**Background**

Fabrication shops that weld steel frames and brackets in small batches want a floor-mounted six-axis MIG welding robot arm, supplied with its wire feeder and torch. They run the cells themselves and pay for every repair. Most of their lost time comes from torch cables that catch on fixtures or wear through, from knocked torches, and from axes that lose their zero. The control cabinet and welding power source stand apart.

**Goals**

- Reach 1,434 mm from the base axis to the wrist centre.
- Carry 6 kg at the tool flange, torch included, with its centre of mass up to 100 mm from the flange.
- Turn at least 150° each way at the base, and turn the torch at least 180° each way about its flange.
- Move the three main axes at 180°/s or more, and the three wrist axes at 360°/s or more.
- Return to a taught point within ±0.1 mm.
- Weld with 1.2 mm wire at 350 A and 60% duty.
- Keep the torch cable from catching on work and fixtures.
- After a light knock, signal a stop and let the torch return to its place without new teaching.
- Let the shop's own fitter change the torch cable and any batteries, and find each axis's zero again.

**Constraints**

- 400 a year; a middle-priced product.
- No more than 180 kg with feeder and torch.
- The cell's steel plate has four M16 anchor threads on a 260 mm square, and two 10 mm dowels 280 mm apart, 100 mm behind the base axis.
- The cabinet gives three-phase 200 V servo power, 24 V for the brakes and the wire feeder, and 5 V for encoders, through cables that unplug at the arm.
- If control fails at full speed and load, the three main axes must be halted mechanically.
- Spatter, fume and grinding dust.

# The design

**What load and reach ask of the joints**

The shoulder is worst off with the arm stretched level. With estimated link masses of 20, 27, 8 and 3 kg and the 6 kg tool, it holds 9.81 × (20×0.3 + 27×0.6 + 8×1.0 + 3×1.28 + 6×1.48) ≈ 420 N m. A compact cycloidal reducer gives 627 N m, so a spring balancer or a parallel link would only add joints to repair. I leave both out.

The elbow holds about 100 N m for forearm, wrist and tool. The elbow's own 27 kg adds 40 N m if its centre lies 150 mm off the axis.

The links are 150 mm forward to the shoulder, 614 mm up to the elbow, then 200 mm up and 640 mm out to the wrist. Stretched, that is 150 + 614 + √(640² + 200²) = 1,434 mm.

**Where the torch cable runs**

A cable outside the wrist must wrap half a turn round a ring of 63 mm radius when the torch turns 180°. That is π × 63 ≈ 200 mm of slack, hanging beside the fixture. I run it through the forearm and wrist instead. The flange has a 50 mm bore. The roll axis has a 48 mm liner, which leaves 37.5 mm clear beside a separate duct for the wrist leads. The cable's feeder end is 30 mm across and passes both.

A swivel would spare the cable its twist, but would add a wearing current contact. The cable twists with the roll and torch axes, and is treated as a wearing part, whose life in twist is to be tested.

**A base axis with a hole in its middle**

A motor on the base axis would block the harness. A 1 kW motor therefore stands beside it, driving 28 teeth into 110 and then a hollow 32.54:1 cycloidal reducer, 128:1 in all. The harness rises through a fixed 36 mm tube and takes up the turning in a greased coil in the base.

Links and tool have about 52 kg m² at full stretch. The 975 N m peak brings them to 220°/s (3.84 rad/s) in 52 × 3.84 / 975 ≈ 0.2 s, rotor inertia apart.

**Shoulder and elbow**

Both joints use the same 1.5 kW motor, so one spare serves two axes. Ratios are 164 and 149. The elbow's reducer limits it to 286 N m, well above its load.

The reducers' own bearings carry the arm, which stands on one side. Six M14 screws on a 108 mm circle hold it at the shoulder. The 1,250 N m peak asks 1,250 / 0.054 / 6 ≈ 3.9 kN of friction from each. The reducer's spigot centres the arm, and a dowel in a radial slot only clocks it.

**Three wrist axes round one cable**

A 40 mm motor beside the 126 mm wrist ring would make 166 mm, and the prongs stand 132 mm apart. Both 100 W wrist motors therefore lie in the forearm's root, 232 and 317 mm behind the wrist, with a belt in each prong.

- Roll: with the tool bent out sideways it needs about 14.3 N m, as the bend axis does. A 200 W motor, a 30:48 belt and a hollow 50:1 strain wave unit give 35 N m.
- Bend: the tool needs 6 × 9.81 × 0.2 = 11.8 N m, and the wrist's own weight about 2.5 more. An 80:1 strain wave unit gives 17 N m.
- Torch turn: with the load's centre 100 mm off the axis it needs 5.9 N m. A belt, mitre gears, a pinion and a hollow 30:1 strain wave set, 58.7:1 together, give 12 N m.

The torch flange runs in a 100 × 116 × 8 mm crossed roller bearing.

**Stops for a failed control**

At the shoulder and elbow, steel blocks let into the lower arm carry polyurethane buffers.

At the base, an 18 mm peg of 42CrMo4 hangs from the turret and meets a low rib at ±172°. The peak drive torque puts 975 / 0.123 = 7.9 kN on it. With 43 mm of lever and 573 mm³ of section modulus, that is about 595 MPa, which tempered steel, yielding at about 750 MPa, bears. From full speed the peg is meant to bend and be replaced, since a bent peg costs less than a broken casting.

**A torch that gives way**

The torch neck hangs from a disc with three vees on three ceramic balls. After a tilt or a lift, that seat leads the neck back to one position. A spring, pressed 16 mm at 30 N/mm, holds it with 480 N. The line between two balls lies 8 mm from the middle, so 3.8 N m is the least that tips it, or about 18 N at a nozzle 218 mm below. The plunger then opens a switch. The neck can tilt 10° or lift 4 mm.

**The welding current**

350 A at 60% duty heats like 350 × √0.6 = 271 A steady. It takes a 60 mm² lead, a copper bar, three 16 mm² cores in the torch cable and two 25 mm² jumpers past the sensor. Phenolic laminate keeps the feeder and torch off the arm.

Bare, the union nut, the torch body's 45 mm band and the tip holder's collar would be live beside a teaching hand. The nut therefore comes in a moulded insulating case with a plastic lock screw, and silicone sleeves grip the band and the collar.

**Processes at 400 a year**

This volume doesn't repay die-casting tools. Base and turret are sand-cast ductile iron, since their weight lies near the base axis. Lower arm, elbow, forearm and wrist are A356 castings, aged to T6. Iron would make the lower arm's casting about 2.6 times as heavy and load the shoulder. The base's drum and the lower arm's flanks have 1° of draft, and most machined faces get 2 to 3 mm of stock.

The belt covers and the elbow's cover are cast too; flat covers and brackets are laser-cut steel. Shafts, flanges and most torch pieces are turned or milled, the swan neck is bent, and the gears are hobbed. The roll liner, with its inner duct, is printed in PA12. Motors, reducers, bearings, seals, belts, feeder and contact tip are bought.

**Building and repairing it**

The turret, with its reducer and peg, is bolted to the base from below. Then come shoulder drive, lower arm, elbow, forearm and wrist. The harness is pulled in before the last wrist belt closes the way to the motor sockets. Covers and torch come last.

To change the torch cable, the fitter takes off the torch, frees one clamp screw and one small plug at the feeder, and draws the cable out through the flange. The feeder slides 8 mm each way to set the new cable's slack. Battery packs come out on a hatch cover while the cabinet keeps the encoders alive. A 6 mm gauge pin or key through both links finds each axis's zero.

**Check against the brief**

- Reach: met, 1,434 mm.
- Payload: met for weight on rated torque. The bend axis has the least margin, about 14.3 of 17 N m; whether the rest is enough to bend the torch cable as well is to be tested.
- Turning: met, ±170° at the base and ±200° at the torch.
- Speed: met without load, 200 to 220°/s and 410 to 610°/s. Under full load it is to be tested: raising the stretched arm at 180°/s takes 420 × 3.14 ≈ 1.3 kW before losses, of the motor's 1.5 kW, and the bend axis at 360°/s takes 14.3 × 6.28 ≈ 90 W of 100 W. Losses bring both past the rated power, so such moves must be short. With bend and torch turn both at full speed, the last motor would need 6,014 rpm of its 6,000, so the torch turn slows slightly.
- Repeatability: to be tested. Play in the base gears alone gives 0.1 mm at the stretched wrist; the reducers' must be added up.
- Welding current: to be tested. The brass tip holder has only about 37 mm² at its gas holes, or 7.3 A/mm², so its heat must be measured.
- Cable catching: to be tested with the wrist fully bent, since the forearm's cable channel is open below. The wire conduit also bows out behind the arm and needs room.
- Knocks: to be tested for trip force and return.
- Fitter's work: met for cable, batteries and zero, though 0.02 mm of pin play at the shoulder shifts the stretched wrist by 0.2 mm, so taught points must then be checked.
- Mass: to be weighed; 154 kg is an estimate from arms of this class.
- Floor plate and supply: met, with holes on a 260 mm square and two plugs for 200, 24 and 5 V. Both dowel holes, 280 mm apart, are a plain 10 mm, so the dowels' tolerances must be asked of the buyer.
- Mechanical halt: to be tested. I estimate 33 kN at the base peg and 45 kN at a shoulder buffer. The peg folds at about 17 kN, and its tip overlaps the rib by only 14 mm. Whether it takes up the swing's 383 J and the motor's push before slipping over must be worked out; otherwise it needs a thicker shank or a higher rib. The elbow's force is still to be estimated. A bent peg means lifting off the turret.
- Spatter and dust: to be tested. The turret's far side is open, so the motors' sealing must be specified.
- Volume: met by the chosen processes. Price: not costed, which must be done before release.

Two more weak spots remain. Roll and torch turn have no hard stop, so a control fault can overtwist the cable. The roll still needs a fixed stop, and the torch turn, with 400° of travel, a trailing one. The sensor case, jumper block, neck holder and jumpers' lug are bare and live, and taught paths must keep them off the work. That doesn't guard the hand of someone teaching beside the torch. This need is missed: all four must have insulating covers before release, and the model doesn't have these yet. Their shape and fixing have to be worked out, since they must let the neck tilt 10° and lift 4 mm, and the jumpers bend, without changing the trip force. Covers hold heat in, and silicone bears only about 200 °C, so the torch must first be measured at 350 A with every cover and sleeve on.

design.py (build123d, millimetres) builds the pieces and their assembly, and ends with product, the parts list, where each made piece names the folder of its shop programs. Its other words: bodies: what moves as one, the first standing still; joins: how the copies of a body hold; joints: a tree, each at 0 in the pose drawn; after: joints that move first; holds_by: the pair that keeps a setting, or hand, or load; stops: copies that meet at the end of a range; couples: gears, screws, belts and cables; followers: pushed along until they touch; springs: their two ends; cables: drawn only; order: each copy with the way it comes from, and how far; show: about six seconds of the product at work; stands: false if it is held, hung or bolted down; mounted: what a wall, door or bench holds; hosted: borne by the machine named in part_of; bends: pressed aside as the other moves; part_of: the larger machine; yearly: how many are made in a year; spec: the ratings, loads, sizes and flows of such a product; turn: leaves its place by turning; drives: what moves each axis; tools: tool points with their payload; unit: two parts of one bought reducer or screw; harnesses: wires and cables with their ends, holds and runs, cut to length. Part 1 of 7:

FILE: design.py
"""Six-axis hollow-wrist MIG welding robot, reach 1434 mm, payload 6 kg, with wire feeder and torch."""

import math
from collections import namedtuple
from contextlib import contextmanager
from functools import cache

from build123d import *


FRONT, BACK, FAR, NEAR, UP, DOWN = (Vector(v) for v in ((1, 0, 0), (-1, 0, 0), (0, 1, 0), (0, -1, 0), (0, 0, 1), (0, 0, -1)))

# Axes
SHOULDER_OFFSET, SHOULDER_HEIGHT, ARM_LENGTH, ELBOW_RISE, FOREARM_LENGTH, FLANGE_DROP = 150, 430, 614, 200, 640, 100
FLOOR = Vector(0, 0, 0)
SHOULDER = Vector(SHOULDER_OFFSET, 0, SHOULDER_HEIGHT)
ELBOW = SHOULDER + UP * ARM_LENGTH
WRIST = ELBOW + Vector(FOREARM_LENGTH, 0, ELBOW_RISE)
FLANGE = WRIST + DOWN * FLANGE_DROP
RANGES = {"J1": (-170, 170), "J2": (-90, 155), "J3": (-140, 100), "J4": (-150, 150), "J5": (-45, 180), "J6": (-200, 200)}

# Stops are met so many degrees beyond the ends of the ranges. At J1 and J5 a peg at a radius and angle meets a rib, or the end of a groove
OVERRUN = {"J1": (2, 2), "J2": (1, 3), "J3": (3, 3), "J5": (2, 2)}
Stop = namedtuple("Stop", "radius angle peg buffer")
STOPS = {"J1": Stop(123, 0, 16, 22), "J5": Stop(34, 115, 6, 7)}
BUFFER_LENGTH, J1_PEG_UNDER, J1_PEG_LENGTH, J5_PEG_END, J5_PEG_LENGTH = 22, 100, 90, -60, 20
# The J1 peg meets a low rib with its tip. From top speed its shank bends over, and it is renewed
J1_PEG_SHANK, J1_PEG_PRESS, J1_PEG_CONE, J1_RIB_TOP, J1_RIB_HALF = 18, 0.03, 3, 114, 11
# J2 and J3 have a steel block for each way, let into the lower arm and bolted, with a polyurethane buffer. The block's and the buffer's middle lie at y = level.
# From top speed a J2 buffer gives 15 mm under 45 kN, and a J3 buffer 11 mm under 13 kN
Bumper = namedtuple("Bumper", "length width sunk level buffer cushion stud screw screw_back screw_pitch seat screw_length thread")
BUMPERS = {"J2": Bumper(40, 36, 8, -63.5, 35, 25, 8, 8, 10, 19, 10, 50, 18.5), "J3": Bumper(34, 28, 6, -64, 25, 20, 6, 6, 8, 15, 8, 40, 13)}
BUMPER_FACE, BUMPER_RIM, TENON_STEP, TENON_PLAY, BUFFER_STUD = -82, 8, 1, 0.1, 10
J2_LUG_ANGLE, J2_LUG_RADIUS, J2_LUG, J2_LUG_FACE = 149, 124, 28, -70
J2_ANVIL, J2_ANVIL_SIZE = Vector(-18, BUMPERS["J2"].level, 305), 38
J3_PIN_ANGLE, J3_PIN_RADIUS, J3_PIN, J3_PIN_TOP = 90, 94, 26, -74
J3_PIN_FLOOR, J3_PIN_SEAT, J3_BUMPER_RADIUS = -20, 9, 90
# With an axis at zero, a gauge pin (J1 to J4) or key (J5, J6) of this size goes into both of its links
ZERO_GAUGE, J1_ZERO_X, J2_ZERO_AT, J3_ZERO_AT, J5_ZERO_Z = 6, 156, (116, -7), (108, 190), -9

# Shop standards
STOCK = 3  # left on cast faces that are machined
DRAFT = 1
LEAD_IN, EDGE_BREAK = 0.5, 0.3  # chamfers at the mouth of every seat, and on turned edges
MILLED_BREAK = 0.4  # on the cut edges of the base, turret, lower arm, belt covers and feeder bracket, which are too large to tumble; left out of their solids
K_FACTOR, BEND_RADIUS = 0.38, {3: 3, 4: 4, 6: 8, 8: 10}  # inside, by thickness
PLAY = 0.04  # taken off a spigot or shaft that slips into its seat
PRESS = 0.008  # added to a journal or dowel that is pressed in
SEAT_PRESS, PIN_SLIP = 0.015, 0.02  # taken off the seat of a small bearing or a ball (N7); added to a hole that slips over a dowel (F7)
# Each small bearing is pressed by one ring only, and has C3 clearance; the other ring slides in its seat (H7), or on its journal (g5), where it is clamped
SEAT_SLIP, JOURNAL_SLIP = 0.01, 0.008
END_FLOAT = 0.3  # beside the second bearing of a shaft
SEAL_CONE, SEAL_CONE_LENGTH = 3.6, 4  # a shaft that enters a seal against its lip ends so much thinner, over that length (DIN 3760)
SUPPORT_PRESS, SUPPORT_PLAY = 0.03, 0.012  # off the seat of the J5 support bearing, which stays tight in warm aluminium (P7), and off the trunnion (g5)
SQUEEZE, GROOVE_ROOM = 0.2, 4 / 3  # share of its thickness that a seal is pressed by; width of an O-ring's groove in cords
RING_CONE, RING_CONE_LENGTH, RING_CONE_ROUND = 18, 2, 0.3  # a bore that an O-ring slides into begins with a cone of this angle and length, edges rounded (ISO 3601-2)
PITCH = {2.5: 0.45, 3: 0.5, 4: 0.7, 5: 0.8, 6: 1, 8: 1.25, 10: 1.5, 12: 1.75, 14: 2, 16: 2}
CLEAR = {2.5: 2.9, 3: 3.4, 4: 4.5, 5: 5.5, 6: 6.6, 8: 9, 10: 11, 12: 13.5, 14: 15.5, 16: 18}
RUN_OUT, REAM_SHORT = 3, 0.6  # pitches of drilled hole under a thread; drilled hole under a reamer
PORT, PORT_PITCH, PORT_THREAD = 10, 1, 8  # grease ports, DIN 906 M10 x 1

HEAD = {2.5: 4.5, 3: 5.5, 4: 7, 5: 8.5, 6: 10, 8: 13, 10: 16, 12: 18, 14: 21, 16: 24}
SOCKET = {2.5: 2, 3: 2.5, 4: 3, 5: 4, 6: 5, 8: 6, 10: 8, 12: 10, 14: 12, 16: 14}
SUNK_HEAD, PAN_HEAD = {3: 6.72, 4: 8.96}, {2.5: (5, 2.1), 3: (5.6, 2.4), 4: (8, 3.1), 5: (9.5, 3.7)}
WASHER = {4: (4.3, 9, 0.8), 5: (5.3, 10, 1), 6: (6.4, 12, 1.6), 8: (8.4, 16, 1.6), 10: (10.5, 20, 2), 14: (15, 28, 2.5), 16: (17, 30, 3)}
# Outlines are lists of circles (u, v, radius) that a taut line runs round anticlockwise; a negative radius is a hollow.

# Bought drives
Servo = namedtuple("Servo", "square flange pilot step circle screw shaft reach key stator brake cap encoder")
SWING_SERVO = Servo(100, 10, 95, 3, 115, 6, 16, 31, 5, 98, 36, 70, 28)
ARM_SERVO = Servo(130, 12, 110, 4, 145, 8, 22, 34, 6, 64, 30, 78, 28)
J2_MOTOR_TURN, J3_MOTOR_TURN = 180, -90  # the J2 motor stands out of the turret's open far side
ROLL_SERVO = Servo(60, 7, 50, 3, 70, 5, 14, 30, 0, 62, 32, 54, 20)
WRIST_SERVO = Servo(40, 5, 30, 2.5, 46, 4, 8, 25, 0, 56, 28, 38, 16)
Plug = namedtuple("Plug", "name thread pins outside height reach")
POWER_PLUG, ENCODER_PLUG = Plug("Power plug", 17, 7, 21, 14, 36), Plug("Encoder plug", 12, 8, 15, 12, 28)  # M17 and M12 circular connectors
PLUG_GRIP, FEEDER_PLUG_LENGTH, SHAFT_FLAT = 7, 52, 0.5
Cycloid = namedtuple("Cycloid", "output body flange spigot front seat length circle screw count bolt_circle bolt bolt_angles bore port dowel")
J1_REDUCER = Cycloid(150, 182, 222, 182, 28, 50, 66, 208, 8, 8, 118, 12, (0, 60, 120, 180, 240, 300), 48, (-51, -30), None)
J2_REDUCER = Cycloid(135, 158, 190, 160, 21, 45, 67, 175, 8, 16, 108, 14, (-12, 19, 50, 168, 199, 230), 22, (31, -48), (-17, 50))
J3_REDUCER = Cycloid(105, 120, 145, 122, 15, 35, 57, 133, 6, 16, 70, 10, (-35, 0, 35, 145, 180, 215), 22, (0, 36), (0, -38))
HUB_DOWEL, DOWEL_SLOT = (10, 20), 12  # the carrier's spigot centres the lower arm; the dowel only clocks it, in a radial slot of this length
ORing = namedtuple("ORing", "outside cord level")
SPIGOT_RINGS = {reducer: ORing(reducer.spigot, 2, reducer.length - 6) for reducer in (J1_REDUCER, J2_REDUCER, J3_REDUCER)}
J1_RATIO, J2_RATIO, J3_RATIO, J4_RATIO, J5_RATIO, J6_RATIO = 32.54, 164, 149, 50, 80, 30
J1_MODULE, J1_GEAR_TEETH, J1_PINION_TEETH, J6_MODULE, J6_GEAR_TEETH, J6_PINION_TEETH, MITRE_TEETH, BACKLASH = 1.25, 110, 28, 1, 70, 22, 20, 0.08
BELT_PITCH, BELT_WIDTH, BELT_LAND, GROOVE_WIDTH, GROOVE_DEPTH, PULLEY_FACE = 5, 9, 0.57, 3.3, 2.2, 10  # HTD 5M
Belt = namedtuple("Belt", "teeth driven driver centres")
J4_BELT, J5_BELT, J6_BELT = Belt(76, 48, 30, 91.38), Belt(112, 16, 16, 240), Belt(150, 16, 26, 322.4)

# Base
FOOT_HALF, FOOT_REAR, FOOT_THICK, FOOT_HEEL, FOOT_RELIEF, FOOT_NOTCH = 152, -228, 20, -175, 5, 80
ANCHOR_SQUARE, ANCHOR_SEAT, EARTH_SCREW = 260, 19.5, (-180, -134)
FOOT_DOWELS, ZERO_PAD = [(-100, y) for y in (-140, 140)], (164, 40, 137)  # the pad's front, width and underside
DRUM_RADIUS, DRUM_TOP, BASE_WALL = 149, 147, 9
BOX_REAR, BOX_FRONT, BOX_HALF, BOX_TOP, TUNNEL_HALF = -283, -215, 149, 131, 112
DECK_UNDER, DECK_TOP, BASE_CLIP_ANGLE = 82, 100, 240
BASE_CLIP = Vector(99, 0, 54).rotate(Axis.Z, BASE_CLIP_ANGLE)  # from it the harness lies in a greased coil over the floor plate, which takes up J1
WINDOW, WINDOW_AT = (244, 88, 8), Vector(BOX_REAR, 0, 68)
CONNECTOR_PLATE, PLATE_THICK = (282, 116, 6), 4
CONNECTOR_SCREWS = [(y, z) for y in (-130, 0, 130) for z in (-51, 51)]
Inlet = namedtuple("Inlet", "y length columns rows")
INLETS = {"Power socket": Inlet(-100, 93, 4, 10), "Base socket": Inlet(-28, 73, 6, 7)}  # heavy-duty sizes 16 B and 10 B, so that the cables can't be swapped
INLET_WIDTH, INLET_SCREWS, INLET_DEPTH = 43, 32, 12
BOARD_Y, BOARD_SIZE, BOARD_SCREWS, BOARD_THICK, BOARD_LIFT = 30, (64, 76, 2), (54, 66), 1.6, 8
HATCH_Y, HATCH, HATCH_COVER, HATCH_THICK, HATCH_SCREWS = 92, (48, 78, 4), (60, 98, 5), 3, (44, 88)  # the packs come out on this cover, with the encoders connected
BATTERY_YS, BATTERY_SCREWS = (HATCH_Y - 12, HATCH_Y + 12), 66
FLOOR_OPENING, FLOOR_PLATE, FLOOR_CIRCLE, FLOOR_RECESS, LID_THICK = 226, 260, 244, 6, 2
TUBE_OUTSIDE, TUBE_BORE, TUBE_FLANGE, TUBE_CIRCLE, TUBE_LENGTH, TUBE_LIP = 45, 36, 68, 57, 124, 4
TUBE_RING, EARTH_STUD = ORing(TUBE_OUTSIDE, 1.5, 9), Vector(-57, -33, DECK_UNDER)

# Turret; rows are z, the tub's centre x, half length and half width, and the dome's radii on the near side
TURRET_UNDER, TURRET_FLOOR, TURRET_DECK, TURRET_WALL = DECK_TOP + J1_REDUCER.seat, 199, 272, 7
TURRET_ROWS = [(147, 0, 165, 165, (165, 165, 165, 165, 165)), (TURRET_FLOOR, 11, 166, 166, (159, 160, 161, 162, 163)), (246, 33, 170, 173, (139, 138, 138, 143, 151)),
               (293, 55, 172, 178, (104, 96, 92, 101, 118)), (340, 72, 174, 181, (71, 54, 51, 59, 77)), (387, 81, 175, 182, (62, 45, 41, 47, 64)),
               (435, 84, 175, 182, (62, 45, 41, 47, 64))]
DOME_ANGLES, CREASE_Y, CREASE_TURNS = (215, 245, 275, 300, 320), -42, (75, 52, 22, 3, 0, 0, 0)
TUB_RIM = [(-85, 277), (70, 326), (215, 437)]  # along the diagonal from the far rear, and height
REAR_PLAN = [(-40, 125, 22), (-134, 107, 40), (-10, 0, 203), (-134, -107, 40), (-60, -125, 22)]
REAR_UNDER, DECK_FRONT, DECK_THICK = 191, -104, 11
DECK_SCREWS = [(-186, -72), (-186, 72), (-122, 132)]
TROUGH_ANGLE, TROUGH_NEAR, TROUGH_FAR, TROUGH_ROUND, TROUGH_PLAY, TROUGH_WALL = -96, -154, -85, 12, 2, 6  # room for the lower arm's back while the rear buffer gives
RIM_NOTCH = [(-56, J2_ANVIL.Z), (10, J2_ANVIL.Z), (76, 322), (76, 380), (-56, 380)]  # room for the stop blocks in that pose
HAND_HOLE, HAND_HOLE_X, CURRENT_SOCKET = (42, 110, 16), -168, Vector(-168, -12, TURRET_DECK + LID_THICK)
BOSS_RADIUS, BOSS_NEAR, MOTOR_FACE, EYE_BOSS = 104, -46, -8, 31
EYE_SEATS = [SHOULDER + (-58, -29, 128), Vector(100, 150, 284)]  # the robot is lifted by two DIN 580 M12 eyebolts here, and steadied by the lifting plate
WEB_SHAPE, WEB_FAR, WEB_THICK = [(SHOULDER_OFFSET, SHOULDER_HEIGHT, BOSS_RADIUS - 6), (36, 322, 10), (72, 203, 10), (140, 203, 10)], -25, 12
JUNCTION_FACE, JUNCTION_FLOOR, JUNCTION_BACK = -175, -121, -108
JUNCTION_SHAPE = [(28, 186, 25), (-42, 245, 25), (-162, 235, 35), (-177, 181, 20)]
JUNCTION_SCREWS = [(-48, 262), (-120, 262), (30, 206), (8, 169), (-74, 169), (-160, 169)]
GLAND_AT, GAS_INLET_AT, OUTLET_AT, OUTLET_ANGLE, OUTLET_WIDTH = (-148, 242), (-60, 238), (-5, 231), 50, 52
J1_MOTOR = Vector(0, J1_MODULE * (J1_GEAR_TEETH + J1_PINION_TEETH) / 2, 210)
J1_GEAR_Z, J1_GEAR_WIDTH, J1_GEAR_BORE, J1_GEAR_CIRCLE, GEAR_ROOM, GEAR_ROOM_TOP = 172, 12, 56, 74, 150, 187
J1_PINION_LENGTH, J1_PINION_WIDTH, J1_PINION_RECESS, PINION_ROOM = 34, 14, 7.5, 44
J1_SEAL, ARM_SEAL, J1_VENT = (45, 62, 8), (32, 47, 7), Vector(56, 14, TURRET_FLOOR)
J2_VENT = SHOULDER + Vector(0, MOTOR_FACE, 73)
HARNESS_BRACKET_AT, HARNESS_BRACKET_SCREWS, HARNESS_CLIP_HEIGHT, HARNESS_BRACKET_THICK = Vector(-36, -12, TURRET_FLOOR + 3), [(-14, -8), (-14, 8)], 66, 3
LIFTING_AT, LIFTING_THICK, LIFTING_SCREWS = Vector(-120, 0, TURRET_DECK + LID_THICK), 4, [(-17, -66), (-17, 2)]
LIFTING_SHAPE, LIFTING_EYE = [(117, 16), (117, -43), (47, -47), (34, -82)], (87, -13, 30)  # height, y
CONDUIT_ARM_AT, CONDUIT_ARM_THICK, CONDUIT_ARM_SCREWS = Vector(0, 28, TURRET_DECK + LID_THICK), 8, [(-30, -131), (-56, -131)]
CONDUIT_ARM_SHAPE, CONDUIT_CLIP = [(206, -118), (255, -172), (211, -248), (130, -158)], (223, -190)  # height, x

# Lower arm, about J2; crown rows are (z, middle x, y at the middle, y at 130 to each side)
ARM_FAR, OUTPUT_FACE, HUB_FACE, ARM_WALL = -88, -91, -127, 6
LOWER_HUB, UPPER_HUB, HUB_RIM = 97, 70, 8
ARM_SHAPE = [(0, 0, LOWER_HUB), (399, 335, -410), (0, ARM_LENGTH, UPPER_HUB), (292, 300, 440), (-399, 30, -300)]
CROWN_ROWS = [(-110, 0, -133, -132), (0, -5, -136, -133), (110, -35, -146, -127), (215, -70, -157, -107), (320, -80, -159, -103),
              (425, -68, -157, -107), (530, -32, -146, -120), (614, 0, -138, -132), (700, 10, -134, -133)]
LOWER_WINDOW = [(0, 0, LOWER_HUB - HUB_RIM), (-42, 122, 50)]
UPPER_WINDOW = [(0, ARM_LENGTH, UPPER_HUB - HUB_RIM), (-50, 502, 42)]
ARM_CLIPS, ARM_CLIP_FACE = [(-42, 202), (-51, 408)], -170
SLEEVE_CLAMPS, SLEEVE_CLAMP_FACE, SLEEVE = [(-47, 152), (-54, 482)], -106, 39
ARM_ROOM = [(52, 55), (6, 145), (-12, 200), (-6, 270), (-4, 390), (-14, 450), (-8, 500), (28, 574), (-64, 574), (-84, 500), (-104, 450), (-150, 370), (-150, 270), (-112, 190),
            (-88, 122), (-84, 55)]
ARM_FLOOR, ARM_FLOORS = -107, [(0, 190, 290), (ARM_LENGTH, 470, 380)]  # each floor from z, thick to z, run out at z
ARM_EAR = [(0, 0), (242, 0), (240, 3), (120, 32), (0, 32)]  # diameter about J3, and thickness: the sleeve rides up its slope

# Elbow housing, about J3
ELBOW_NEAR, NECK_NEAR, NECK_FAR, ELBOW_WALL = OUTPUT_FACE + J3_REDUCER.seat, -42, 34, 6
NECK_SHAPE = [(0, 0, 87), (56, -72, 14), (222, 152, 30), (150, 165, 30), (72, 126, -38)]
BARREL_RADIUS, BARREL_REAR, BARREL_FRONT = 76, 178, 263
POD_SHAPE = [(180, 158, 35), (180, 237, 35), (120, 240, 32), (120, 155, 32)]
HOOD_SHAPE = [*POD_SHAPE[:3], (32, 196, -56), (36, 90, 30), (142, 97, -24)]
POD_INNER, POD_FACE, HOOD_BACK, HOOD_DEPTH = -58, -103, -78, 35
POD_SCREWS, POD_SCREW_SEAT = [(208, 232), (208, 190), (152, 129), (124, 265)], 10
POD_NOTCHES, POD_NOTCH = [(211, 232), (211, 190), (152, 126), (124, 268)], 14
MOUTH, MOUTH_ANGLE, MOUTH_CLAMP, MOUTH_FLOOR = Vector(62, 0, 116), 50, (77, 120), -87
POD_WINDOW, POD_WINDOW_AT = (44, 70, 14), (122, 190)
BRACKET_PAD, BRACKET_SCREWS, TERMINAL_AT, TERMINAL_HEIGHT = 90, [(x, y) for x in (-28, 4) for y in (-32, -17)], (40, -24), 45
POD_CLIP, ELBOW_BOSS = Vector(39, -76, 151), Vector(7, -49, 80)
ELBOW_PORT = Vector(79, MOTOR_FACE, 36)
J4_OUTPUT, J4_OUTPUT_FACE, J4_OUTPUT_CIRCLE, J4_OUTPUT_ANGLES = 104, 268, 82, (36, 0, -36, -72, -108, -144, 180, 144)
J4_BODY, J4_FLANGE, J4_CIRCLE, J4_SEAT, J4_FLANGE_THICK, J4_INPUT_FACE, J4_INPUT_CIRCLE, J4_BORE = 113, 129, 121, 243, 8, 205, 64, 55
J4_PULLEY_REAR, J4_PULLEY_BORE, J4_PLATE_THICK, J4_PLATE_SCREWS = 192, 57, 6, [(-16, -54), (50, -46), (50, 46), (-16, 54)]
# The liner turns with the forearm. The wrist's leads lie still in a duct of their own in it, and take up J4 in a coil round its rear end
LINER_OUTSIDE, LINER_BORE, LINER_FLANGE, LINER_LIP, LINER_REAR, LINER_KEY, LINER_PLAY = 53, 48, 66, 3, 106, 8, 0.4
LEAD_DUCT, DUCT_WALL, DUCT_OPEN, TIE_RIM, TIE_ANGLE, LEAD_COIL, COIL_CLIP = (13, 9, 4.5), 1.5, 40, 8, 170, 40, (0, -50)
GUARD_AT, GUARD_RADIUS, GUARD_THICK, GUARD_SCREWS = Vector(LINER_REAR - 3, POD_INNER, ELBOW_RISE), 50, 3, [(-38, 42), (-16, 42)]
BELT_WINDOW, BELT_WINDOW_AT = 14, (48, 29)  # the J4 belt's tension is measured through it

# Forearm, about the wrist centre
ROOT_FACE, ROOT_RADIUS, ROOT_THICK, ROOT_BORE = BARREL_FRONT + 2 - FOREARM_LENGTH, 74, 18, 57
PRONG_SHAPE = [(0, 0, 55), (-265, -103, 200), (-347, 72, 25), (-357, 3, 15), (-328, 18, 30), (-268, -44, -55)]
PRONG_INNER, PRONG_FLOOR, PRONG_FACE, PRONG_RIM, GASKET = 66, 72, 80.5, 5, 0.5
COVER_DEPTH, COVER_WALL, COVER_BULGE, COVER_SEAT, COVER_BOSS = 11, 4, 15.5, 5.5, 11
PULLEY_RELIEF = 1.5  # milled into the near cover's wall
COVER_SCREWS = [(-328, 91), (-228, 87), (-128, 71), (-33, 55), (48, -8), (-53, -37), (-156, -10), (-257, 16), (-342, -6)]
CHIN_CUT, CHIN_END = [(-365, -84, 5), (-150, -120, 5), (-220, -62, 66)], -214
ROOT_PLUG_ANGLES, ROOT_PLUG_X, PRONG_BOSSES, PRONG_PAD = (205, 230), ROOT_FACE + 9, [Vector(-160, 63, -24), Vector(-160, -72, -19)], 58
MOTOR_BOX_UNDER, MOTOR_BOX_FRONT, MOTOR_BOX_HALF, WRIST_MOTOR_Z, MOTOR_WINDOW = 33, -190, 52, 60, (48, 43, 4)
J5_MOTOR = Vector(-math.sqrt(J5_BELT.centres ** 2 - WRIST_MOTOR_Z ** 2), 75, WRIST_MOTOR_Z)
J6_MOTOR = Vector(-math.sqrt(J6_BELT.centres ** 2 - WRIST_MOTOR_Z ** 2), -62, WRIST_MOTOR_Z)
MOTOR_PLATE, MOTOR_PLATE_SCREWS, FOREARM_CLIP, LEAD_HOLE, LEAD_HOLE_X = (80, 40, 5), [(-32, 0), (32, 0)], Vector(-318, 13, 27), 30, -274
J5_OUTPUT, J5_OUTPUT_FACE, J5_OUTPUT_CIRCLE, J5_SPIGOT, J5_FLANGE, J5_CIRCLE, J5_SEAT, J5_CAP_FACE = 59, 59, 28, 66, 80, 73, 73, 80
TRUNNION_SPIGOT, TRUNNION_FLANGE, TRUNNION_CIRCLE, TRUNNION_LIP = 34, 56, 46, 3
J5_PULLEY_Y, J6_PULLEY_Y, PULLEY_HUB, PULLEY_SEAT, SHIM, END_WASHER = 87, -74, 2, 8, 0.5, 0.8
SMALL_SHAFT, SMALL_SHOULDER, BEARING_LIP, KEY, KEY_LENGTH, KEY_SEAT = 8, 10.4, 13.6, 2, 6, 1.2
J5_OUTPUT_THICK, J5_SCREW_SEAT, J5_GENERATOR_Y, J5_CAP_THICK = 7, 4, 66.5, 4

# Wrist body, about the wrist centre
RING_RADIUS, RING_TOP, RING_UNDER, RING_SCREWS, CABLE_BORE, RETAINER_THICK = 63, -34, -89, 96, 50, 5
NEAR_EAR, FAR_EAR, NEAR_EAR_RADIUS, FAR_EAR_RADIUS = (-64.5, -28), (47, 62), 40, 49
EAR_HOLE, RIB_PLUG, RING_PLUG_ANGLE, RING_PLUG_Z = (41, -8), Vector(48, -33, -17), -22, -52
J6_SHAFT_Y = -J6_MODULE * (J6_GEAR_TEETH + J6_PINION_TEETH) / 2
J6_BEARING, J5_BEARING, SHAFT_BEARING, UPPER_BEARING, LOWER_BEARING = (100, 116, 8), (30, 42, 7), (8, 16, 5), (8, 19, 6), (10, 19, 5)
INPUT_BEARING, PILOT_BEARING, PILOT_AT, MITRE_ROOM, PINION_BORE = (8, 22, 7), (5, 11, 5), -12.5, 31, 25
TUBE_SEAL, FLANGE_SEAL, WRIST_SEAL, SEAL_RING, RETAINER_RING = (54, 64, 5), (78, 90, 5), (12, 19, 3), 4, ORing(122, 1.5, 0.45)
# J6 has a pancake strain wave set of size 32. Both splines stand round the flexspline; the hollow generator runs on a ball bearing at each side of them
J6_RING, J6_RING_THICK, J6_RING_GAP, J6_CIRCLE, FLEXSPLINE, FLEX_BEARING, J6_BORE, GENERATOR_BEARING = 110, 10, 0.5, 92, 82, 80, 55, (60, 75, 7)
J6_BEARING_Z, J6_GEAR_HUB, J6_GEAR_WIDTH, J6_GEAR_ROOM, THRUST_LIP, OUTPUT_PILOT = -87, 1, 6, 73, 77, 1.5
J6_OUTPUT_Z = J6_BEARING_Z + J6_BEARING[2]
J6_SEAT = J6_OUTPUT_Z + 2 * J6_RING_THICK + J6_RING_GAP
J6_GEAR_Z = J6_SEAT + J6_RING_GAP + GENERATOR_BEARING[2]
J6_ROOM_TOP = J6_GEAR_Z + J6_GEAR_HUB + J6_GEAR_WIDTH + 1
WRIST_TUBE_UNDER, WRIST_TUBE_TOP, TUBE_PRESS, FLANGE_COLLAR, FLANGE_COLLAR_THICK, FLANGE_SCREW_SEAT, PINION_ROOM_TOP = -97, -36.2, 0.03, 106, 2.3, 3.3, -41
RING_NIP = 0.15  # the J6 bearing's rings stand so far out of their seats, so that the screws clamp them
MITRE_BACK, MITRE_RECESS, SPACER_LENGTH, SPACER_SCREW_Z = 16, 8.5, 12.5, -29
FLANGE_OUTSIDE, TOOL_CIRCLE, TOOL_DOWEL_ANGLE = 78, 64, 150  # tool face: six M4 and a 6 H7 dowel hole round a 50 bore

# Torch, from the flange's face
TORCH_RING, INSULATOR_THICK, TORCH_RING_THICK, TORCH_RING_CIRCLE, TORCH_RING_ANGLES = 84, 10, 12, 73, (30, 90, 135, 225, 270, 330)
POST_TOP, POST_REAR, POST_FRONT, POST_HALF, POST_SCREWS = -INSULATOR_THICK - TORCH_RING_THICK, -46, -26, 18, [(-34, -10), (-34, 10)]
CLAMP_TOP, CLAMP_UNDER, CLAMP_HALF, CLAMP_BORE, CLAMP_GAP, CLAMP_FRONT, CLAMP_REAR = -84, -130, 30, 38, 1, 25, -16
CLAMP_SCREWS, CLAMP_SEAT, CLAMP_LIP = [(y, z) for y in (-24, 24) for z in (-96, -118)], 9, 42
RING_DOWEL_ANGLES, BODY_PIN, BODY_PIN_AT = (105, 285), (5, 16), Vector(-28, 0, -104)
BODY_TOP, BODY_SHOULDER, BODY_BAND, COVER_UNDER, COVER_TOP, UNION_NUT = -83, -133, 45, -62, -24, 38
BODY_SHANK, BODY_THREAD, BODY_PITCH, BODY_SPIGOT, BODY_UNDER, BODY_FLAT, GAS_WAY, WIRE_LINER = 34, 24, 1.5, 16, -170, 19.5, 7, 4.4
SENSOR_TOP, SENSOR_SEAM, SENSOR_UNDER, SENSOR_NECK, SENSOR_FLATS = -148, -156, -188, -196, 48

# The sensor shaft's disc stands with three vees on three balls, and a sprung plunger presses on its middle. A blow from any side tips it over one ball or two,
# which lifts the plunger and opens the switch: from 20 N across the nozzle, 65 N along it and 90 N upward on it
PIVOT, BALL, BALL_CIRCLE, BALL_COUNT, SENSOR_TRAVEL, SENSOR_TILT = -187, 8, 32, 3, 4, 10
SENSOR_BORE, SENSOR_FLOOR, SENSOR_MOUTH, SENSOR_SCREW_Z, SENSOR_SCREW_ANGLES = 42, PIVOT + 1, (24, 21), -163, (45, 135, 225)
SENSOR_SHAFT, SHAFT_PRESS, SHAFT_PILOT, SENSOR_DISC, DISC_UNDER, DISC_TOP = 18, 0.03, 3.5, 39, PIVOT + 2, PIVOT + 9
PLUNGER_NOSE, PLUNGER_BORE, PLUNGER_LAND, PLUNGER_STEM, PLUNGER_PLAY, PLUNGER_TOP, CAM_FOOT, CAM_RISE, CAM_ANGLE = 13, 6.5, 23, 14, 0.1, -100, -166, 1.5, 30
SPRING_TOP, SPRING_UNDER, SPRING_OUTSIDE, SPRING_WIRE, SPRING_COILS, SPRING_FREE = -113, -159, 22, 3.5, 8, 62  # 30 N/mm, 480 N as fitted
SWITCH_ANGLE, SWITCH_Z, SWITCH_TAIL, BLOCK_Z, BLOCK_SIZE, BLOCK_COVER_SCREWS = -45, -163, 5.5, -167, (20, 34, 10), (14, 28)
SWITCH_NOSE, SWITCH_PIN, SWITCH_STROKE, BLOCK_FOOT, BLOCK_FOOT_AT, BLOCK_SCREWS = 10, 3, 2, (15, 18, 3), 6, [(0, 11), (0, 1)]
HOLDER_TOP, HOLDER_COLLAR, HOLDER_STEP, HOLDER_UNDER, HOLDER_OUTSIDE, HOLDER_FLAT, HOLDER_REAR, BOOT_SEAT, BOOT_WALL = -216, -223, -230, -246, 32, 17, -24, 26, 1.5
PINCH_SCREWS, PINCH_SEAT, SLIT, SET_SCREW_ANGLE, SET_SCREW_Z = [(-19, -234.7), (-19, -242.3)], -7.5, 1, -45, -238
SHAFT_PIN_Z, NECK_PIN_Z, NECK_PIN, NECK_KEYWAY, LUG_Z, LUG_THICK, LUG_LEAN, LUG_LENGTH = -219, -233, 3, 1.5, -240, 2.5, 45, 24
STEM_RING, NOSE_RING, NECK_RING = ORing(PLUNGER_STEM, 1.5, PLUNGER_TOP - 4), ORing(14, 2, PIVOT), ORing(13, 1.5, HOLDER_STEP + 0.6)
NECK, NECK_BORE, NECK_SLEEVE, NECK_STRAIGHT, NECK_RADIUS, NECK_ANGLE, NECK_END = 16, 10, 18.5, 35, 90, 31, 36
TIP_SOCKET, TIP_COLLAR, NOZZLE, NOZZLE_BORE, NOZZLE_END, NOZZLE_KNURL = 12, 16, 19, 15, 85, (39, 53)
TIP_SEAT, TIP_SEAT_END, TIP_HOLDER_END, TIP_THREAD, NOZZLE_THREAD = 12, 36, 62, 8, 16  # the bush screws on M12 x 1, and the nozzle on its M16 x 1
NOZZLE_WAIST, NOZZLE_START = 18, TIP_COLLAR + 1.5  # the lip of its bush keeps the nozzle off the live tip holder

# Wire feeder and its bracket, about J3
FEEDER_REAR, FEEDER_FRONT, FEEDER_HALF, FEEDER_UNDER, FEEDER_TOP, FEEDER_WALL = -283, -68, 75, 155, 307, 1.2
LOUVRE_XS, LOUVRE_ZS, LOUVRE_LENGTH = (-240, -118), (168, 189, 209, 257, 278), 62
FEEDER_BOLTS, BRACKET_THICK, BRACKET_RISER, BRACKET_HALF = (-255, -115), 6, -58, 42
# The wire, the rolls and the drive are live. A pad and a bush keep them off the feeder's case; a plate and bushed bolts keep the feeder off the arm
FEEDER_PLATE, FEEDER_PLATE_THICK, BOLT_BUSH, BOLT_BUSH_FLANGE, BOLT_BUSH_LIP, FEEDER_SLIDE, DRIVE_PAD, INLET_BUSH = (206, 100), 4, 14, 30, 3, 16, 2, 22
SHELF_TOP = FEEDER_UNDER - FEEDER_PLATE_THICK
FEEDER_SOCKET, FEEDER_GAS, FEEDER_INLET = Vector(FEEDER_REAR - 12, -35, 240), Vector(FEEDER_REAR - 18, -55, 170), Vector(FEEDER_REAR - 15, 0, ELBOW_RISE)
FEEDER_OUTLET, OUTLET_BODY, OUTLET_BUSH, OUTLET_LENGTH, FEEDER_POST_X, BAR_THICK = Vector(-20, 0, ELBOW_RISE), 36, 44, 60, -34, 3
POWER_PIN, POWER_PIN_LENGTH, POWER_PIN_GRIP, BOOT_HEIGHT = 16, 30, 45, 18
FEEDER_SEAM, FEEDER_SWITCH_SOCKET = FEEDER_FRONT - 10, Vector(FEEDER_FRONT + 9, -62, 168)
FEEDER_CLIPS = [(-190, -32), (-222, -32)]

# Clips
CLIP_FOOT, CLIP_BAND, CLIP_WIDTH, CLIP_REACH, CLAMP_LIFT, WELDING_BUNDLE, ARM_BUNDLE, WRIST_BUNDLE = 1.6, 2, 12, 7, 24, 21, 14, 7

Cut = namedtuple("Cut", "kind up points size depth extra", defaults=[0])
# A machined feature, open toward "up". face, pad: metal above the points is taken off, over (length, width, corner radius) or a diameter.
# bore, seat, pocket, drill, ream, tap, port: it goes down from the points. extra: a cored hole, a countersink, a longer tap drill, a flat floor under a reamer, or an oblong's turn.
# around: all outside an outline is taken off, out to the diameter in extra. bevel: the edge between two points is chamfered; extra points away from it.
# channel: a ring groove, or a part of one, of size (circle, width, from angle, to angle). vees: radial 90 degree grooves, of size (from radius, to radius, angles).
# slot: a pocket whose width fits, with a lead-in. cone: an O-ring's lead-in at the mouth of a bore of that size, reached through the bore in extra.
# slit: a saw of that diameter goes from one point to the other; the depth is its width.
Sheet = namedtuple("Sheet", "flat thickness bends holes", defaults=[(), {}])
# A laser-cut blank. Bends are (x of the line, angle); holes are drilled in the flat's coordinates.


def frame(point, up):
    return Plane(origin=point, x_dir=FAR if abs(up.X) > 0.99 else FRONT - up * up.X, z_dir=up)


def side(y):
    """The plane of the arm's side view at y; it looks to the near side."""
    return frame((0, y, 0), NEAR)


def point_of(place, point):
    return (place * Pos(point)).position


def way_of(place, way):
    return point_of(place, way) - place.position


def spaced(count, start=0):
    return [start + 360 * k / count for k in range(count)]


def polar(radius, angle):
    return radius * math.cos(math.radians(angle)), radius * math.sin(math.radians(angle))


def spots(centre, up, points):
    return [frame(centre, up).from_local_coords(tuple(p)) for p in points]


def ring(centre, up, circle, angles):
    return spots(centre, up, [polar(circle / 2, a) for a in angles])


def corners(length, width):
    return [(u * length / 2, v * width / 2) for u, v in ((1, -1), (1, 1), (-1, 1), (-1, -1))]


def tangents(circles):
    """The straight stretches of a taut line round the circles: (start, end, direction)."""
    lines = []
    for (u0, v0, r0), (u1, v1, r1) in zip(circles, circles[1:] + circles[:1]):
        angle = math.atan2(v1 - v0, u1 - u0) + math.asin((r0 - r1) / math.hypot(u1 - u0, v1 - v0))
        way, out = Vector(math.cos(angle), math.sin(angle)), Vector(math.sin(angle), -math.cos(angle))
        lines.append((Vector(u0, v0) + out * r0, Vector(u1, v1) + out * r1, way))
    return lines


def outline(circles, grow=0):
    """The face inside a taut line round the circles."""
    lines = tangents([(u, v, r + grow) for u, v, r in circles])
    edges = []
    for (start, end, way), following in zip(lines, lines[1:] + lines[:1]):
        edges += [Edge.make_line(start, end), Edge.make_tangent_arc(end, way, following[0])]
    return Face(Wire(edges))


def oblong(u0, u1, v0, v1, radius):
    return [(u1 - radius, v0 + radius, radius), (u1 - radius, v1 - radius, radius), (u0 + radius, v1 - radius, radius), (u0 + radius, v0 + radius, radius)]


def patch(size):
    """The face of a cut: a circle, a slot or a rounded rectangle."""
    if not isinstance(size, tuple):
        return Face(Wire.make_circle(size / 2))
    length, width, radius = size
    if 2 * radius == min(length, width):
        return outline([(length / 2 - radius, width / 2 - radius, radius), (radius - length / 2, radius - width / 2, radius)])
    return outline(oblong(-length / 2, length / 2, -width / 2, width / 2, radius))


def rod(start, way, diameter, length):
    return Solid.make_cylinder(diameter / 2, length, frame(start, way))


def turned(profile):
    """A body of revolution about z from (diameter, z) corners."""
    return Solid.revolve(Face(Wire.make_polygon([(d / 2, 0, z) for d, z in profile])), 360, Axis.Z)


def pitch_of(cut):
    return PORT_PITCH if cut.kind == "port" else PITCH[cut.size]


def drilled_depth(cut):
    return cut.extra or cut.depth + RUN_OUT * pitch_of(cut)


def cone_section(cut):
    """Half the section of an O-ring's lead-in, in the plane of radius and height above the bore's mouth."""
    radius, mouth = cut.size / 2, cut.size / 2 + cut.depth * math.tan(math.radians(RING_CONE))
    under, rim = -cut.depth - LEAD_IN, mouth + LEAD_IN
    section = Face(Wire.make_polygon([(0, under), (radius, under), (radius, -cut.depth), (mouth, 0), (rim, 0), (rim, LEAD_IN), (0, LEAD_IN)]))
    return section.fillet_2d(RING_CONE_ROUND, [v for v in section.vertices() if v.Y > under and 0 < v.X < rim])


def cutter(cut):
    d, depth = cut.size, cut.depth
    if cut.kind == "slot":
        mouth = Solid.extrude(Pos(0, 0, -LEAD_IN) * outline([(way * (d[0] - d[1]) / 2, 0, d[2]) for way in (1, -1)], LEAD_IN), UP * 2 * LEAD_IN)
        return (Solid.extrude(patch(d), DOWN * depth) + mouth.chamfer(LEAD_IN, None, lying(mouth.edges(), UP, -LEAD_IN))).rotate(Axis.Z, cut.extra)
    if cut.kind == "cone":
        return Solid.revolve(Plane.XZ * cone_section(cut), 360, Axis.Z)
    if cut.kind in ("face", "pad", "pocket"):
        return Solid.extrude(patch(d), (0, 0, -depth if cut.kind == "pocket" else depth)).rotate(Axis.Z, cut.extra * isinstance(d, tuple))
    if cut.kind == "around":
        return Solid.extrude(Face(Wire.make_circle(cut.extra / 2), [(outline(d) if isinstance(d, list) else patch(d)).outer_wire()]), (0, 0, -depth))
    if cut.kind in ("tap", "port"):
        core, bottom = d - pitch_of(cut), -drilled_depth(cut)
        return turned([(0, 0), (d, 0), (d, -depth), (core, -depth), (core, bottom), (0, bottom)])
    if cut.kind == "ream":
        return turned([(0, 0), (d, 0), (d, -depth), (d - 0.2, -depth), (d - 0.2, -depth - REAM_SHORT), (0, -depth - REAM_SHORT)])
    if cut.kind == "channel":
        circle, width, start, end = d
        if end - start == 360:
            return sleeve(circle - width, circle + width, -depth, 0)
        outer, inner = ([polar((circle + way * width) / 2, a) for a in (start, (start + end) / 2, end)[::way]] for way in (1, -1))
        edges = [Edge.make_three_point_arc(*outer), Edge.make_tangent_arc(outer[-1], radial(end + 90), inner[0]),
                 Edge.make_three_point_arc(*inner), Edge.make_tangent_arc(inner[-1], radial(start - 90), outer[0])]
        return Solid.extrude(Face(Wire(edges)), (0, 0, -depth))
    if cut.kind == "vees":
        start, end, angles = d
        section = [(start, 0, -depth), (start, depth, 0), (start, -depth, 0)]
        run_out = Solid.revolve(Face(Wire.make_polygon([*section[:2], (start, 0, 0)])), 180, Axis((start, 0, 0), UP))
        return Compound([(Solid.extrude(Face(Wire.make_polygon(section)), FRONT * (end - start)) + run_out).rotate(Axis.Z, a) for a in angles])
    edge = LEAD_IN if cut.kind == "seat" else (cut.extra - d) / 2 if cut.kind == "drill" and cut.extra else 0
    return turned([(0, 0), *([(d + 2 * edge, 0)] if edge else []), (d, -edge), (d, -depth), (0, -depth)])


def cutters(cut):
    if cut.kind == "bevel":
        start, end = cut.points
        return [Solid.extrude(Face(Wire.make_polygon([start + way * cut.size for way in (cut.up, cut.extra, -cut.up, -cut.extra)])), end - start)]
    if cut.kind == "slit":
        plane = frame(cut.points[0], cut.up)
        return [slab(plane, outline([(p.X, p.Y, cut.size / 2) for p in map(plane.to_local_coords, cut.points)]), -cut.depth)]
    return [frame(p, cut.up).location * cutter(cut) for p in cut.points]


def machine(cuts):
    """Takes the listed features out of the part being built: faces first, then bores, then holes."""
    for kinds in (("face", "around", "bevel"), ("pad", "pocket"), ("bore",), ("seat", "slot"), ("drill", "ream"), ("tap", "port"), ("channel", "vees", "slit", "cone")):
        tools = [tool for cut in cuts.values() if cut.kind in kinds for tool in cutters(cut)]
        if tools:
            add(tools, mode=Mode.SUBTRACT)


def lying(edges, axis, level):
    """The edges that lie flat at that level of the axis."""
    return ShapeList(e for e in edges if all(abs((e @ t).dot(axis) - level) < 0.01 for t in (0, 0.3, 0.7, 1)))


def block(x0, x1, y0, y1, z0, z1, radius=0):
    box = Solid.make_box(x1 - x0, y1 - y0, z1 - z0, Plane((x0, y0, z0)))
    return box.fillet(radius, box.edges()) if radius else box


def slab(plane, face, height, radius=0, taper=0):
    """A prism on the plane, with its far edge rounded."""
    body = Solid.extrude_taper(plane * face, plane.z_dir * height, taper) if taper else Solid.extrude(plane * face, plane.z_dir * height)
    return body.fillet(radius, lying(body.edges(), plane.z_dir, plane.origin.dot(plane.z_dir) + height)) if radius else body


def blend(builder, shape, radius):
    """Joins the shape to the part being built, with a fillet where they meet."""
    add(shape)
    fillet(builder.edges(Select.NEW), radius)


def on_side(y, points):
    return spots((0, y, 0), NEAR, points)


def radial(angle):
    return Vector(polar(1, angle))


def leaning(radius, angle):
    """A point of the side view; the angle counts from upright toward the front."""
    return (UP * radius).rotate(Axis.Y, angle)


def stop_angles(joint):
    (low, high), (under, over) = RANGES[joint], OVERRUN[joint]
    return low - under, high + over


def stepped(start, outside, inside=None):
    """The corners of a turned piece, edges broken. outside, inside: (diameter, z up to which it holds), from start upward; two diameters give a cone."""
    def chain(steps):
        levels = [start, *(z for _, z in steps)]
        found = [(d / 2, z) for (size, _), *ends in zip(steps, levels, levels[1:]) for d, z in zip(size if isinstance(size, tuple) else (size, size), ends)]
        return [Vector(p) for p in dict.fromkeys(found)]
    points, profile = chain(outside) + chain(inside or [(0, outside[-1][1])])[::-1], []
    for before, p, after in zip(points[-1:] + points, points, points[1:] + points[:1]):
        a, b = before - p, after - p
        broken = p.X > 0 and b.cross(a).Z > 0 and a.dot(b) == 0 and min(a.length, b.length) > 2.5 * EDGE_BREAK
        profile += [p + a.normalized() * EDGE_BREAK, p + b.normalized() * EDGE_BREAK] if broken else [p]
    return [(round(2 * p.X, 3), round(p.Y, 3)) for p in profile]


def sleeve(bore, outside, start, end):
    return turned([(bore, start), (outside, start), (outside, end), (bore, end)])


def hexagon(flats, start, end):
    return Solid.extrude(Face(Wire.make_polygon([(*polar(flats / math.sqrt(3), a), start) for a in spaced(6)])), (0, 0, end - start))


def ring_groove(o_ring):
    """Its diameter, start and end."""
    half = GROOVE_ROOM * o_ring.cord / 2
    return round(o_ring.outside - 2 * (1 - SQUEEZE) * o_ring.cord, 2), round(o_ring.level - half, 1), round(o_ring.level + half, 1)


def turned_part(profile, cuts=None, grooves=()):
    with BuildPart() as part:
        with BuildSketch(Plane.XZ):
            Polygon(*[(d / 2, z) for d, z in profile], align=None)
        revolve(axis=Axis.Z)
        for d, start, end in grooves:
            add(sleeve(d, d + 6, start, end), mode=Mode.SUBTRACT)
        machine(cuts or {})
    return part.part


def keyway(width, reach, start, end):
    return block(0, reach, -width / 2, width / 2, start, end)


def half_tooth(module, teeth, radius):
    """Half the angle that a 20 degree involute tooth takes up at a radius."""
    pitch, pressure = module * teeth / 2, math.radians(20)
    here = math.acos(min(1, pitch * math.cos(pressure) / radius))
    return math.degrees((math.pi * module / 2 - BACKLASH) / (2 * pitch) + math.tan(pressure) - pressure - math.tan(here) + here)


def gear_face(module, teeth):
    pitch = module * teeth / 2
    root, tip = pitch - 1.25 * module, pitch + module
    foot = max(root, pitch * math.cos(math.radians(20)))
    edges = []
    for a in spaced(teeth):
        rising, falling = ([polar(r, a + way * half_tooth(module, teeth, r)) for r in (root, foot, (foot + tip) / 2, tip)] for way in (-1, 1))
        edges += [Edge.make_three_point_arc(*rising[1:]), Edge.make_line(rising[-1], falling[-1]), Edge.make_three_point_arc(*falling[:0:-1]),
                  Edge.make_line(falling[0], polar(root, a + 360 / teeth - half_tooth(module, teeth, root)))]
        if foot > root:
            edges += [Edge.make_line(*rising[:2]), Edge.make_line(*falling[1::-1])]
    return Face(Wire(edges))


def pulley_radius(teeth):
    return round(teeth * BELT_PITCH / (2 * math.pi) - BELT_LAND, 2)


def belt_grooves(teeth, start, end):
    bottom = pulley_radius(teeth) - GROOVE_DEPTH + GROOVE_WIDTH / 2
    return [slab(Plane.XY.offset(start), outline([(*polar(r, a), GROOVE_WIDTH / 2) for r in (bottom, bottom + 1)]), end - start) for a in spaced(teeth)]


def bend_allowance(thickness, angle):
    return math.radians(abs(angle)) * (BEND_RADIUS[thickness] + K_FACTOR * thickness)


def bend_axis(thickness, x, angle):
    return Axis((x - bend_allowance(thickness, angle) / 2, 0, thickness + BEND_RADIUS[thickness] if angle > 0 else -BEND_RADIUS[thickness]), NEAR if angle > 0 else FAR)


def after_folding(sheet, x):
    """Where the flat's stretch at x comes to lie."""
    place = Location()
    for line, angle in sheet.bends:
        if x > line:
            centre = bend_axis(sheet.thickness, line, angle).position
            place = place * Pos(centre) * Rot(0, -angle, 0) * Pos(BACK * bend_allowance(sheet.thickness, angle) - centre)
    return place


def sheet_part(sheet):
    with BuildPart() as blank:
        extrude(sheet.flat, sheet.thickness, dir=UP)
        machine(sheet.holes)
    if not sheet.bends:
        return blank.part
    edges = [-1000, *(x + way * bend_allowance(sheet.thickness, angle) / 2 for x, angle in sheet.bends for way in (-1, 1)), 1000]
    with BuildPart() as part:
        for start, end, bend in zip(edges[::2], edges[1::2], [*sheet.bends, None]):
            place, leg = after_folding(sheet, start), blank.part & block(start, end, -1000, 1000, -1, sheet.thickness + 1)
            add(place * leg)
            if bend:
                add(place * Solid.revolve(leg.faces().sort_by(Axis.X)[-1], abs(bend[1]), bend_axis(sheet.thickness, *bend)))
    return part.part


def pierced(face, *openings):
    """The face less openings: (size, points)."""
    with BuildSketch() as flat:
        add(face)
        add([Pos(*p) * patch(size) for size, points in openings for p in points], mode=Mode.SUBTRACT)
    return flat.sketch.face()


def rounded(points, radius):
    with BuildSketch() as shape:
        Polygon(*points, align=None)
        fillet(shape.vertices(), radius)
    return shape.sketch.face()

# ---------------------------------------------------------------- base

@cache
def base_skin():
    flank = [(-70, TUNNEL_HALF + 7, 10), (-107, TUNNEL_HALF + 25, -25), (BOX_FRONT + 10, TUNNEL_HALF + 10, -9), *oblong(BOX_REAR - STOCK - 1, BOX_FRONT, -BOX_HALF, BOX_HALF, 9)[1:3]]
    box = [*flank, *((x, -y, radius) for x, y, radius in flank[::-1])]
    parting = Plane.XY.offset(-STOCK)
    foot = oblong(FOOT_REAR, FOOT_HALF + 1, -FOOT_HALF - 1, FOOT_HALF + 1, 10)
    with BuildPart() as skin:
        add(slab(parting.rotated((0, 0, 180)), patch(2 * DRUM_RADIUS), DRUM_TOP + 2 * STOCK, taper=DRAFT))
        add(slab(parting, outline(foot, 20), FOOT_THICK + STOCK))
        fillet(lying(skin.edges(), UP, FOOT_THICK).sort_by(SortBy.LENGTH)[-1], 6)
        add(slab(parting, outline(foot, -2.5), DRUM_TOP + 2 * STOCK), mode=Mode.INTERSECT)
        add(slab(parting, outline(box), BOX_TOP + STOCK, 5, DRAFT))
        add(slab(parting, outline(foot), FOOT_THICK + STOCK, 1.5, 2 * DRAFT))
        front, width, under = ZERO_PAD
        add(slab(Plane.XY.offset(under), outline(oblong(DRUM_RADIUS - 10, front, -width / 2, width / 2, 3)), DRUM_TOP + STOCK - under, taper=2 * DRAFT))
    return skin.part


@cache
def base_room():
    """The cable room under the deck, the tunnel and the connector box"""
    low, high = FOOT_RELIEF + BASE_WALL, BOX_TOP - BASE_WALL + 1
    with BuildPart() as room:
        add(rod((0, 0, low + 3), UP, 2 * (DRUM_RADIUS - BASE_WALL - 1), DECK_UNDER + 2 - low - 3))
        fillet(room.edges(), 6)
        add(block(BOX_REAR + 11, BOX_FRONT - BASE_WALL - 1, BASE_WALL + 1 - BOX_HALF, BOX_HALF - BASE_WALL - 1, low, high, 5))
        add(block(BOX_REAR + 20, -DRUM_RADIUS, BASE_WALL - TUNNEL_HALF, TUNNEL_HALF - BASE_WALL, low, high, 5))
        add(block(BOX_REAR + 30, -70, BASE_WALL + 1 - TUNNEL_HALF, TUNNEL_HALF - BASE_WALL - 1, low + 4, DECK_UNDER + 1, 5))
        add(turned([(0, -STOCK), (FLOOR_OPENING, -STOCK), (FLOOR_OPENING, low - 1), (FLOOR_OPENING + 10, low + 4), (0, low + 4)]))
        extrude(frame(WINDOW_AT + FRONT * 20, BACK) * patch(WINDOW), 30)
        add(turned([(0, DECK_UNDER - STOCK), (144, DECK_UNDER - STOCK), (160, DECK_UNDER + 4), (0, DECK_UNDER + 4)]), mode=Mode.SUBTRACT)
        with Locations(BASE_CLIP + DOWN * 2):
            Cone(8, 10, 36, align=(Align.CENTER, Align.CENTER, Align.MIN), mode=Mode.SUBTRACT)
    return room.part


@cache
def base_well():
    """The well for the J1 reducer, with the cored hole for the guide tube and the J1 stop rib"""
    well, floor = 2 * (DRUM_RADIUS - BASE_WALL - 2), DECK_TOP - 6
    rib = slab(Plane.XY.offset(floor), outline(oblong(-DRUM_RADIUS, -J1_REDUCER.body / 2 - 5, -J1_RIB_HALF, J1_RIB_HALF, 3)), J1_RIB_TOP - floor, taper=DRAFT)
    return turned([(0, DECK_UNDER - 4), (34, DECK_UNDER - 4), (38, DECK_TOP + STOCK), (140, DECK_TOP + STOCK), (144, DECK_TOP + 2 * STOCK), (164, DECK_TOP + 2 * STOCK),
                   (180, floor), (well - 14, floor), (well - 4, floor + 5), (well, DRUM_TOP + 10), (0, DRUM_TOP + 10)]) - rib


def inlet_screws(inlet):
    return [(inlet.y + u, v) for u, v in corners(INLET_SCREWS, inlet.length + 10)]


BASE_CUTS = {
    "sole": Cut("face", DOWN, [Vector(-68, 0, 0)], (450, 310, 5), STOCK),
    "heel": Cut("face", DOWN, [Vector(FOOT_HEEL - 80, 0, FOOT_RELIEF)], (160, 368, 32), FOOT_RELIEF),
    "lever notches": Cut("pocket", DOWN, [Vector(0, y, 0) for y in (-FOOT_HALF - 12, FOOT_HALF + 12)], (FOOT_NOTCH, 48, 11), FOOT_RELIEF),
    "floor plate recess": Cut("bore", DOWN, [FLOOR], FLOOR_PLATE + 2, FLOOR_RECESS, FLOOR_OPENING),
    "deck underside": Cut("pad", DOWN, [UP * DECK_UNDER], 156, STOCK),
    "clip boss": Cut("pad", DOWN, [BASE_CLIP], 22, STOCK),
    "carrier holes": Cut("drill", DOWN, ring(UP * DECK_UNDER, DOWN, J1_REDUCER.bolt_circle, J1_REDUCER.bolt_angles), CLEAR[12], 22),
    "tube threads": Cut("tap", DOWN, ring(UP * DECK_UNDER, UP, TUBE_CIRCLE, spaced(3)), 4, 10),
    "grease port": Cut("port", DOWN, spots(UP * DECK_UNDER, DOWN, [J1_REDUCER.port]), PORT, PORT_THREAD + 3, DECK_TOP - DECK_UNDER + 1),
    "clip thread": Cut("tap", DOWN, [BASE_CLIP], 5, 10),
    "stud thread": Cut("tap", DOWN, [EARTH_STUD], 5, 10),
    "floor threads": Cut("tap", DOWN, ring(UP * FLOOR_RECESS, DOWN, FLOOR_CIRCLE, spaced(4, 45)), 5, 13),
    "rim": Cut("pad", UP, [UP * DRUM_TOP], 2 * DRUM_RADIUS + 2, STOCK, 2 * DRUM_RADIUS - 30),
    "zero pad": Cut("pad", UP, [Vector(J1_ZERO_X, 0, DRUM_TOP)], 48, STOCK),
    "zero hole": Cut("ream", UP, [Vector(J1_ZERO_X, 0, DRUM_TOP)], ZERO_GAUGE, DRUM_TOP - ZERO_PAD[2] + 1),
    "stop faces": Cut("bore", UP, ring(UP * (J1_RIB_TOP + STOCK), UP, 2 * STOPS["J1"].radius, stop_angles("J1")), STOPS["J1"].buffer, J1_RIB_TOP + STOCK - J1_PEG_UNDER + 2),
    "deck": Cut("pad", UP, [UP * (DECK_TOP + STOCK)], 172, STOCK, 136),
    "carrier seat": Cut("seat", UP, [UP * (DECK_TOP + STOCK)], J1_REDUCER.output, STOCK),
    "tube seat": Cut("seat", DOWN, [UP * DECK_UNDER], TUBE_OUTSIDE, 22),
    "anchor seats": Cut("pad", UP, spots(UP * ANCHOR_SEAT, UP, corners(ANCHOR_SQUARE, ANCHOR_SQUARE)), 32, 2),
    "anchor holes": Cut("drill", DOWN, spots(FLOOR, UP, corners(ANCHOR_SQUARE, ANCHOR_SQUARE)), CLEAR[16], FOOT_THICK + 1),
    "dowel holes": Cut("ream", DOWN, spots(FLOOR, UP, FOOT_DOWELS), 10, FOOT_THICK + 1),
    "earth seat": Cut("pad", UP, [Vector(*EARTH_SCREW, ANCHOR_SEAT)], 16, 2),
    "earth thread": Cut("tap", DOWN, [Vector(*EARTH_SCREW, FOOT_RELIEF)], 6, 18),
    "rear face": Cut("face", BACK, [WINDOW_AT], (304, 140, 5), STOCK + 1),
    "plate threads": Cut("tap", BACK, spots(WINDOW_AT, BACK, CONNECTOR_SCREWS), 5, 13),
    "screw reliefs": Cut("drill", BACK, spots(WINDOW_AT, BACK, inlet_screws(INLETS["Power socket"])), 6, 3),
}


def make_base():
    with BuildPart() as base:
        add(base_skin())
        add([base_room(), base_well()], mode=Mode.SUBTRACT)
        machine(BASE_CUTS)
    return base.part


# ---------------------------------------------------------------- turret

J2_ZERO = SHOULDER + leaning(*J2_ZERO_AT) + FAR * CREASE_Y


def turret_section(row, turn, wall):
    """From the crease round the tub to the rear, and back over the dome."""
    z, x, a, b, radii = row
    start = math.degrees(math.asin((CREASE_Y + wall) / (b - wall)))
    tub = [Vector(x + polar(a - wall, t)[0], polar(b - wall, t)[1], z) for t in (start + (180 - start) * k / 6 for k in range(7))]
    dome = [Vector(*polar(r - 1.4 * wall, t), z) for r, t in zip(radii, DOME_ANGLES)]
    ends = [NEAR * (dome[0] - tub[-1]).length / 35, Vector(polar((tub[0] - dome[-1]).length / 25, turn))]
    return Wire([Edge.make_spline(tub, parameters=list(range(7))), Edge.make_spline([tub[-1], *dome, tub[0]], ends, parameters=[180, *DOME_ANGLES, 345], scale=False)])


def turret_loft(first=0, wall=0):
    return Solid.make_loft([turret_section(row, turn, wall) for row, turn in zip(TURRET_ROWS[first:], CREASE_TURNS[first:])])


def above_rim():
    with BuildPart() as air:
        with BuildSketch(Plane(FLOOR, x_dir=(1, -1, 0), z_dir=(-1, -1, 0))):
            with BuildLine():
                ThreePointArc(*TUB_RIM)
                Polyline(TUB_RIM[-1], (TUB_RIM[-1][0], 500), (-300, 500), (-300, TUB_RIM[0][1]), TUB_RIM[0])
            make_face()
        extrude(amount=400, both=True)
    return air.part


def junction_room():
    with BuildPart() as room:
        add(slab(side(JUNCTION_FACE - 10), outline(JUNCTION_SHAPE, -TURRET_WALL + 1), JUNCTION_FACE - 10 - JUNCTION_FLOOR + 1, 3))
        add([rod(p, FAR, 14, 70) for p in on_side(JUNCTION_FACE - 11, JUNCTION_SCREWS)], mode=Mode.SUBTRACT)
        with BuildSketch(side(JUNCTION_FLOOR - 2)):  # outlet for the sleeve
            with Locations(Location(OUTLET_AT, OUTLET_ANGLE)):
                Rectangle(50, OUTLET_WIDTH, align=(Align.MIN, Align.CENTER))
        extrude(amount=62)
        add(block(-176, -72, JUNCTION_FLOOR - 12, -70, TURRET_FLOOR + 3, TURRET_DECK - DECK_THICK - 3, 8) - block(-200, -150, -104, 0, 0, 300))  # way into the rear housing
    return room.part


def arm_trough(wall=0):
    """Follows the back of the lower arm, laid right over"""
    x, z, radius = ARM_SHAPE[3]
    centre = SHOULDER + Vector(x, TROUGH_FAR + wall, z).rotate(Axis.Y, TROUGH_ANGLE)
    trough = slab(frame(centre, NEAR), patch(2 * (radius + TROUGH_PLAY + wall)), TROUGH_FAR - TROUGH_NEAR + 2 * wall, TROUGH_ROUND + wall)
    return trough & block(-300, 25, -200, 0, 0, 400)
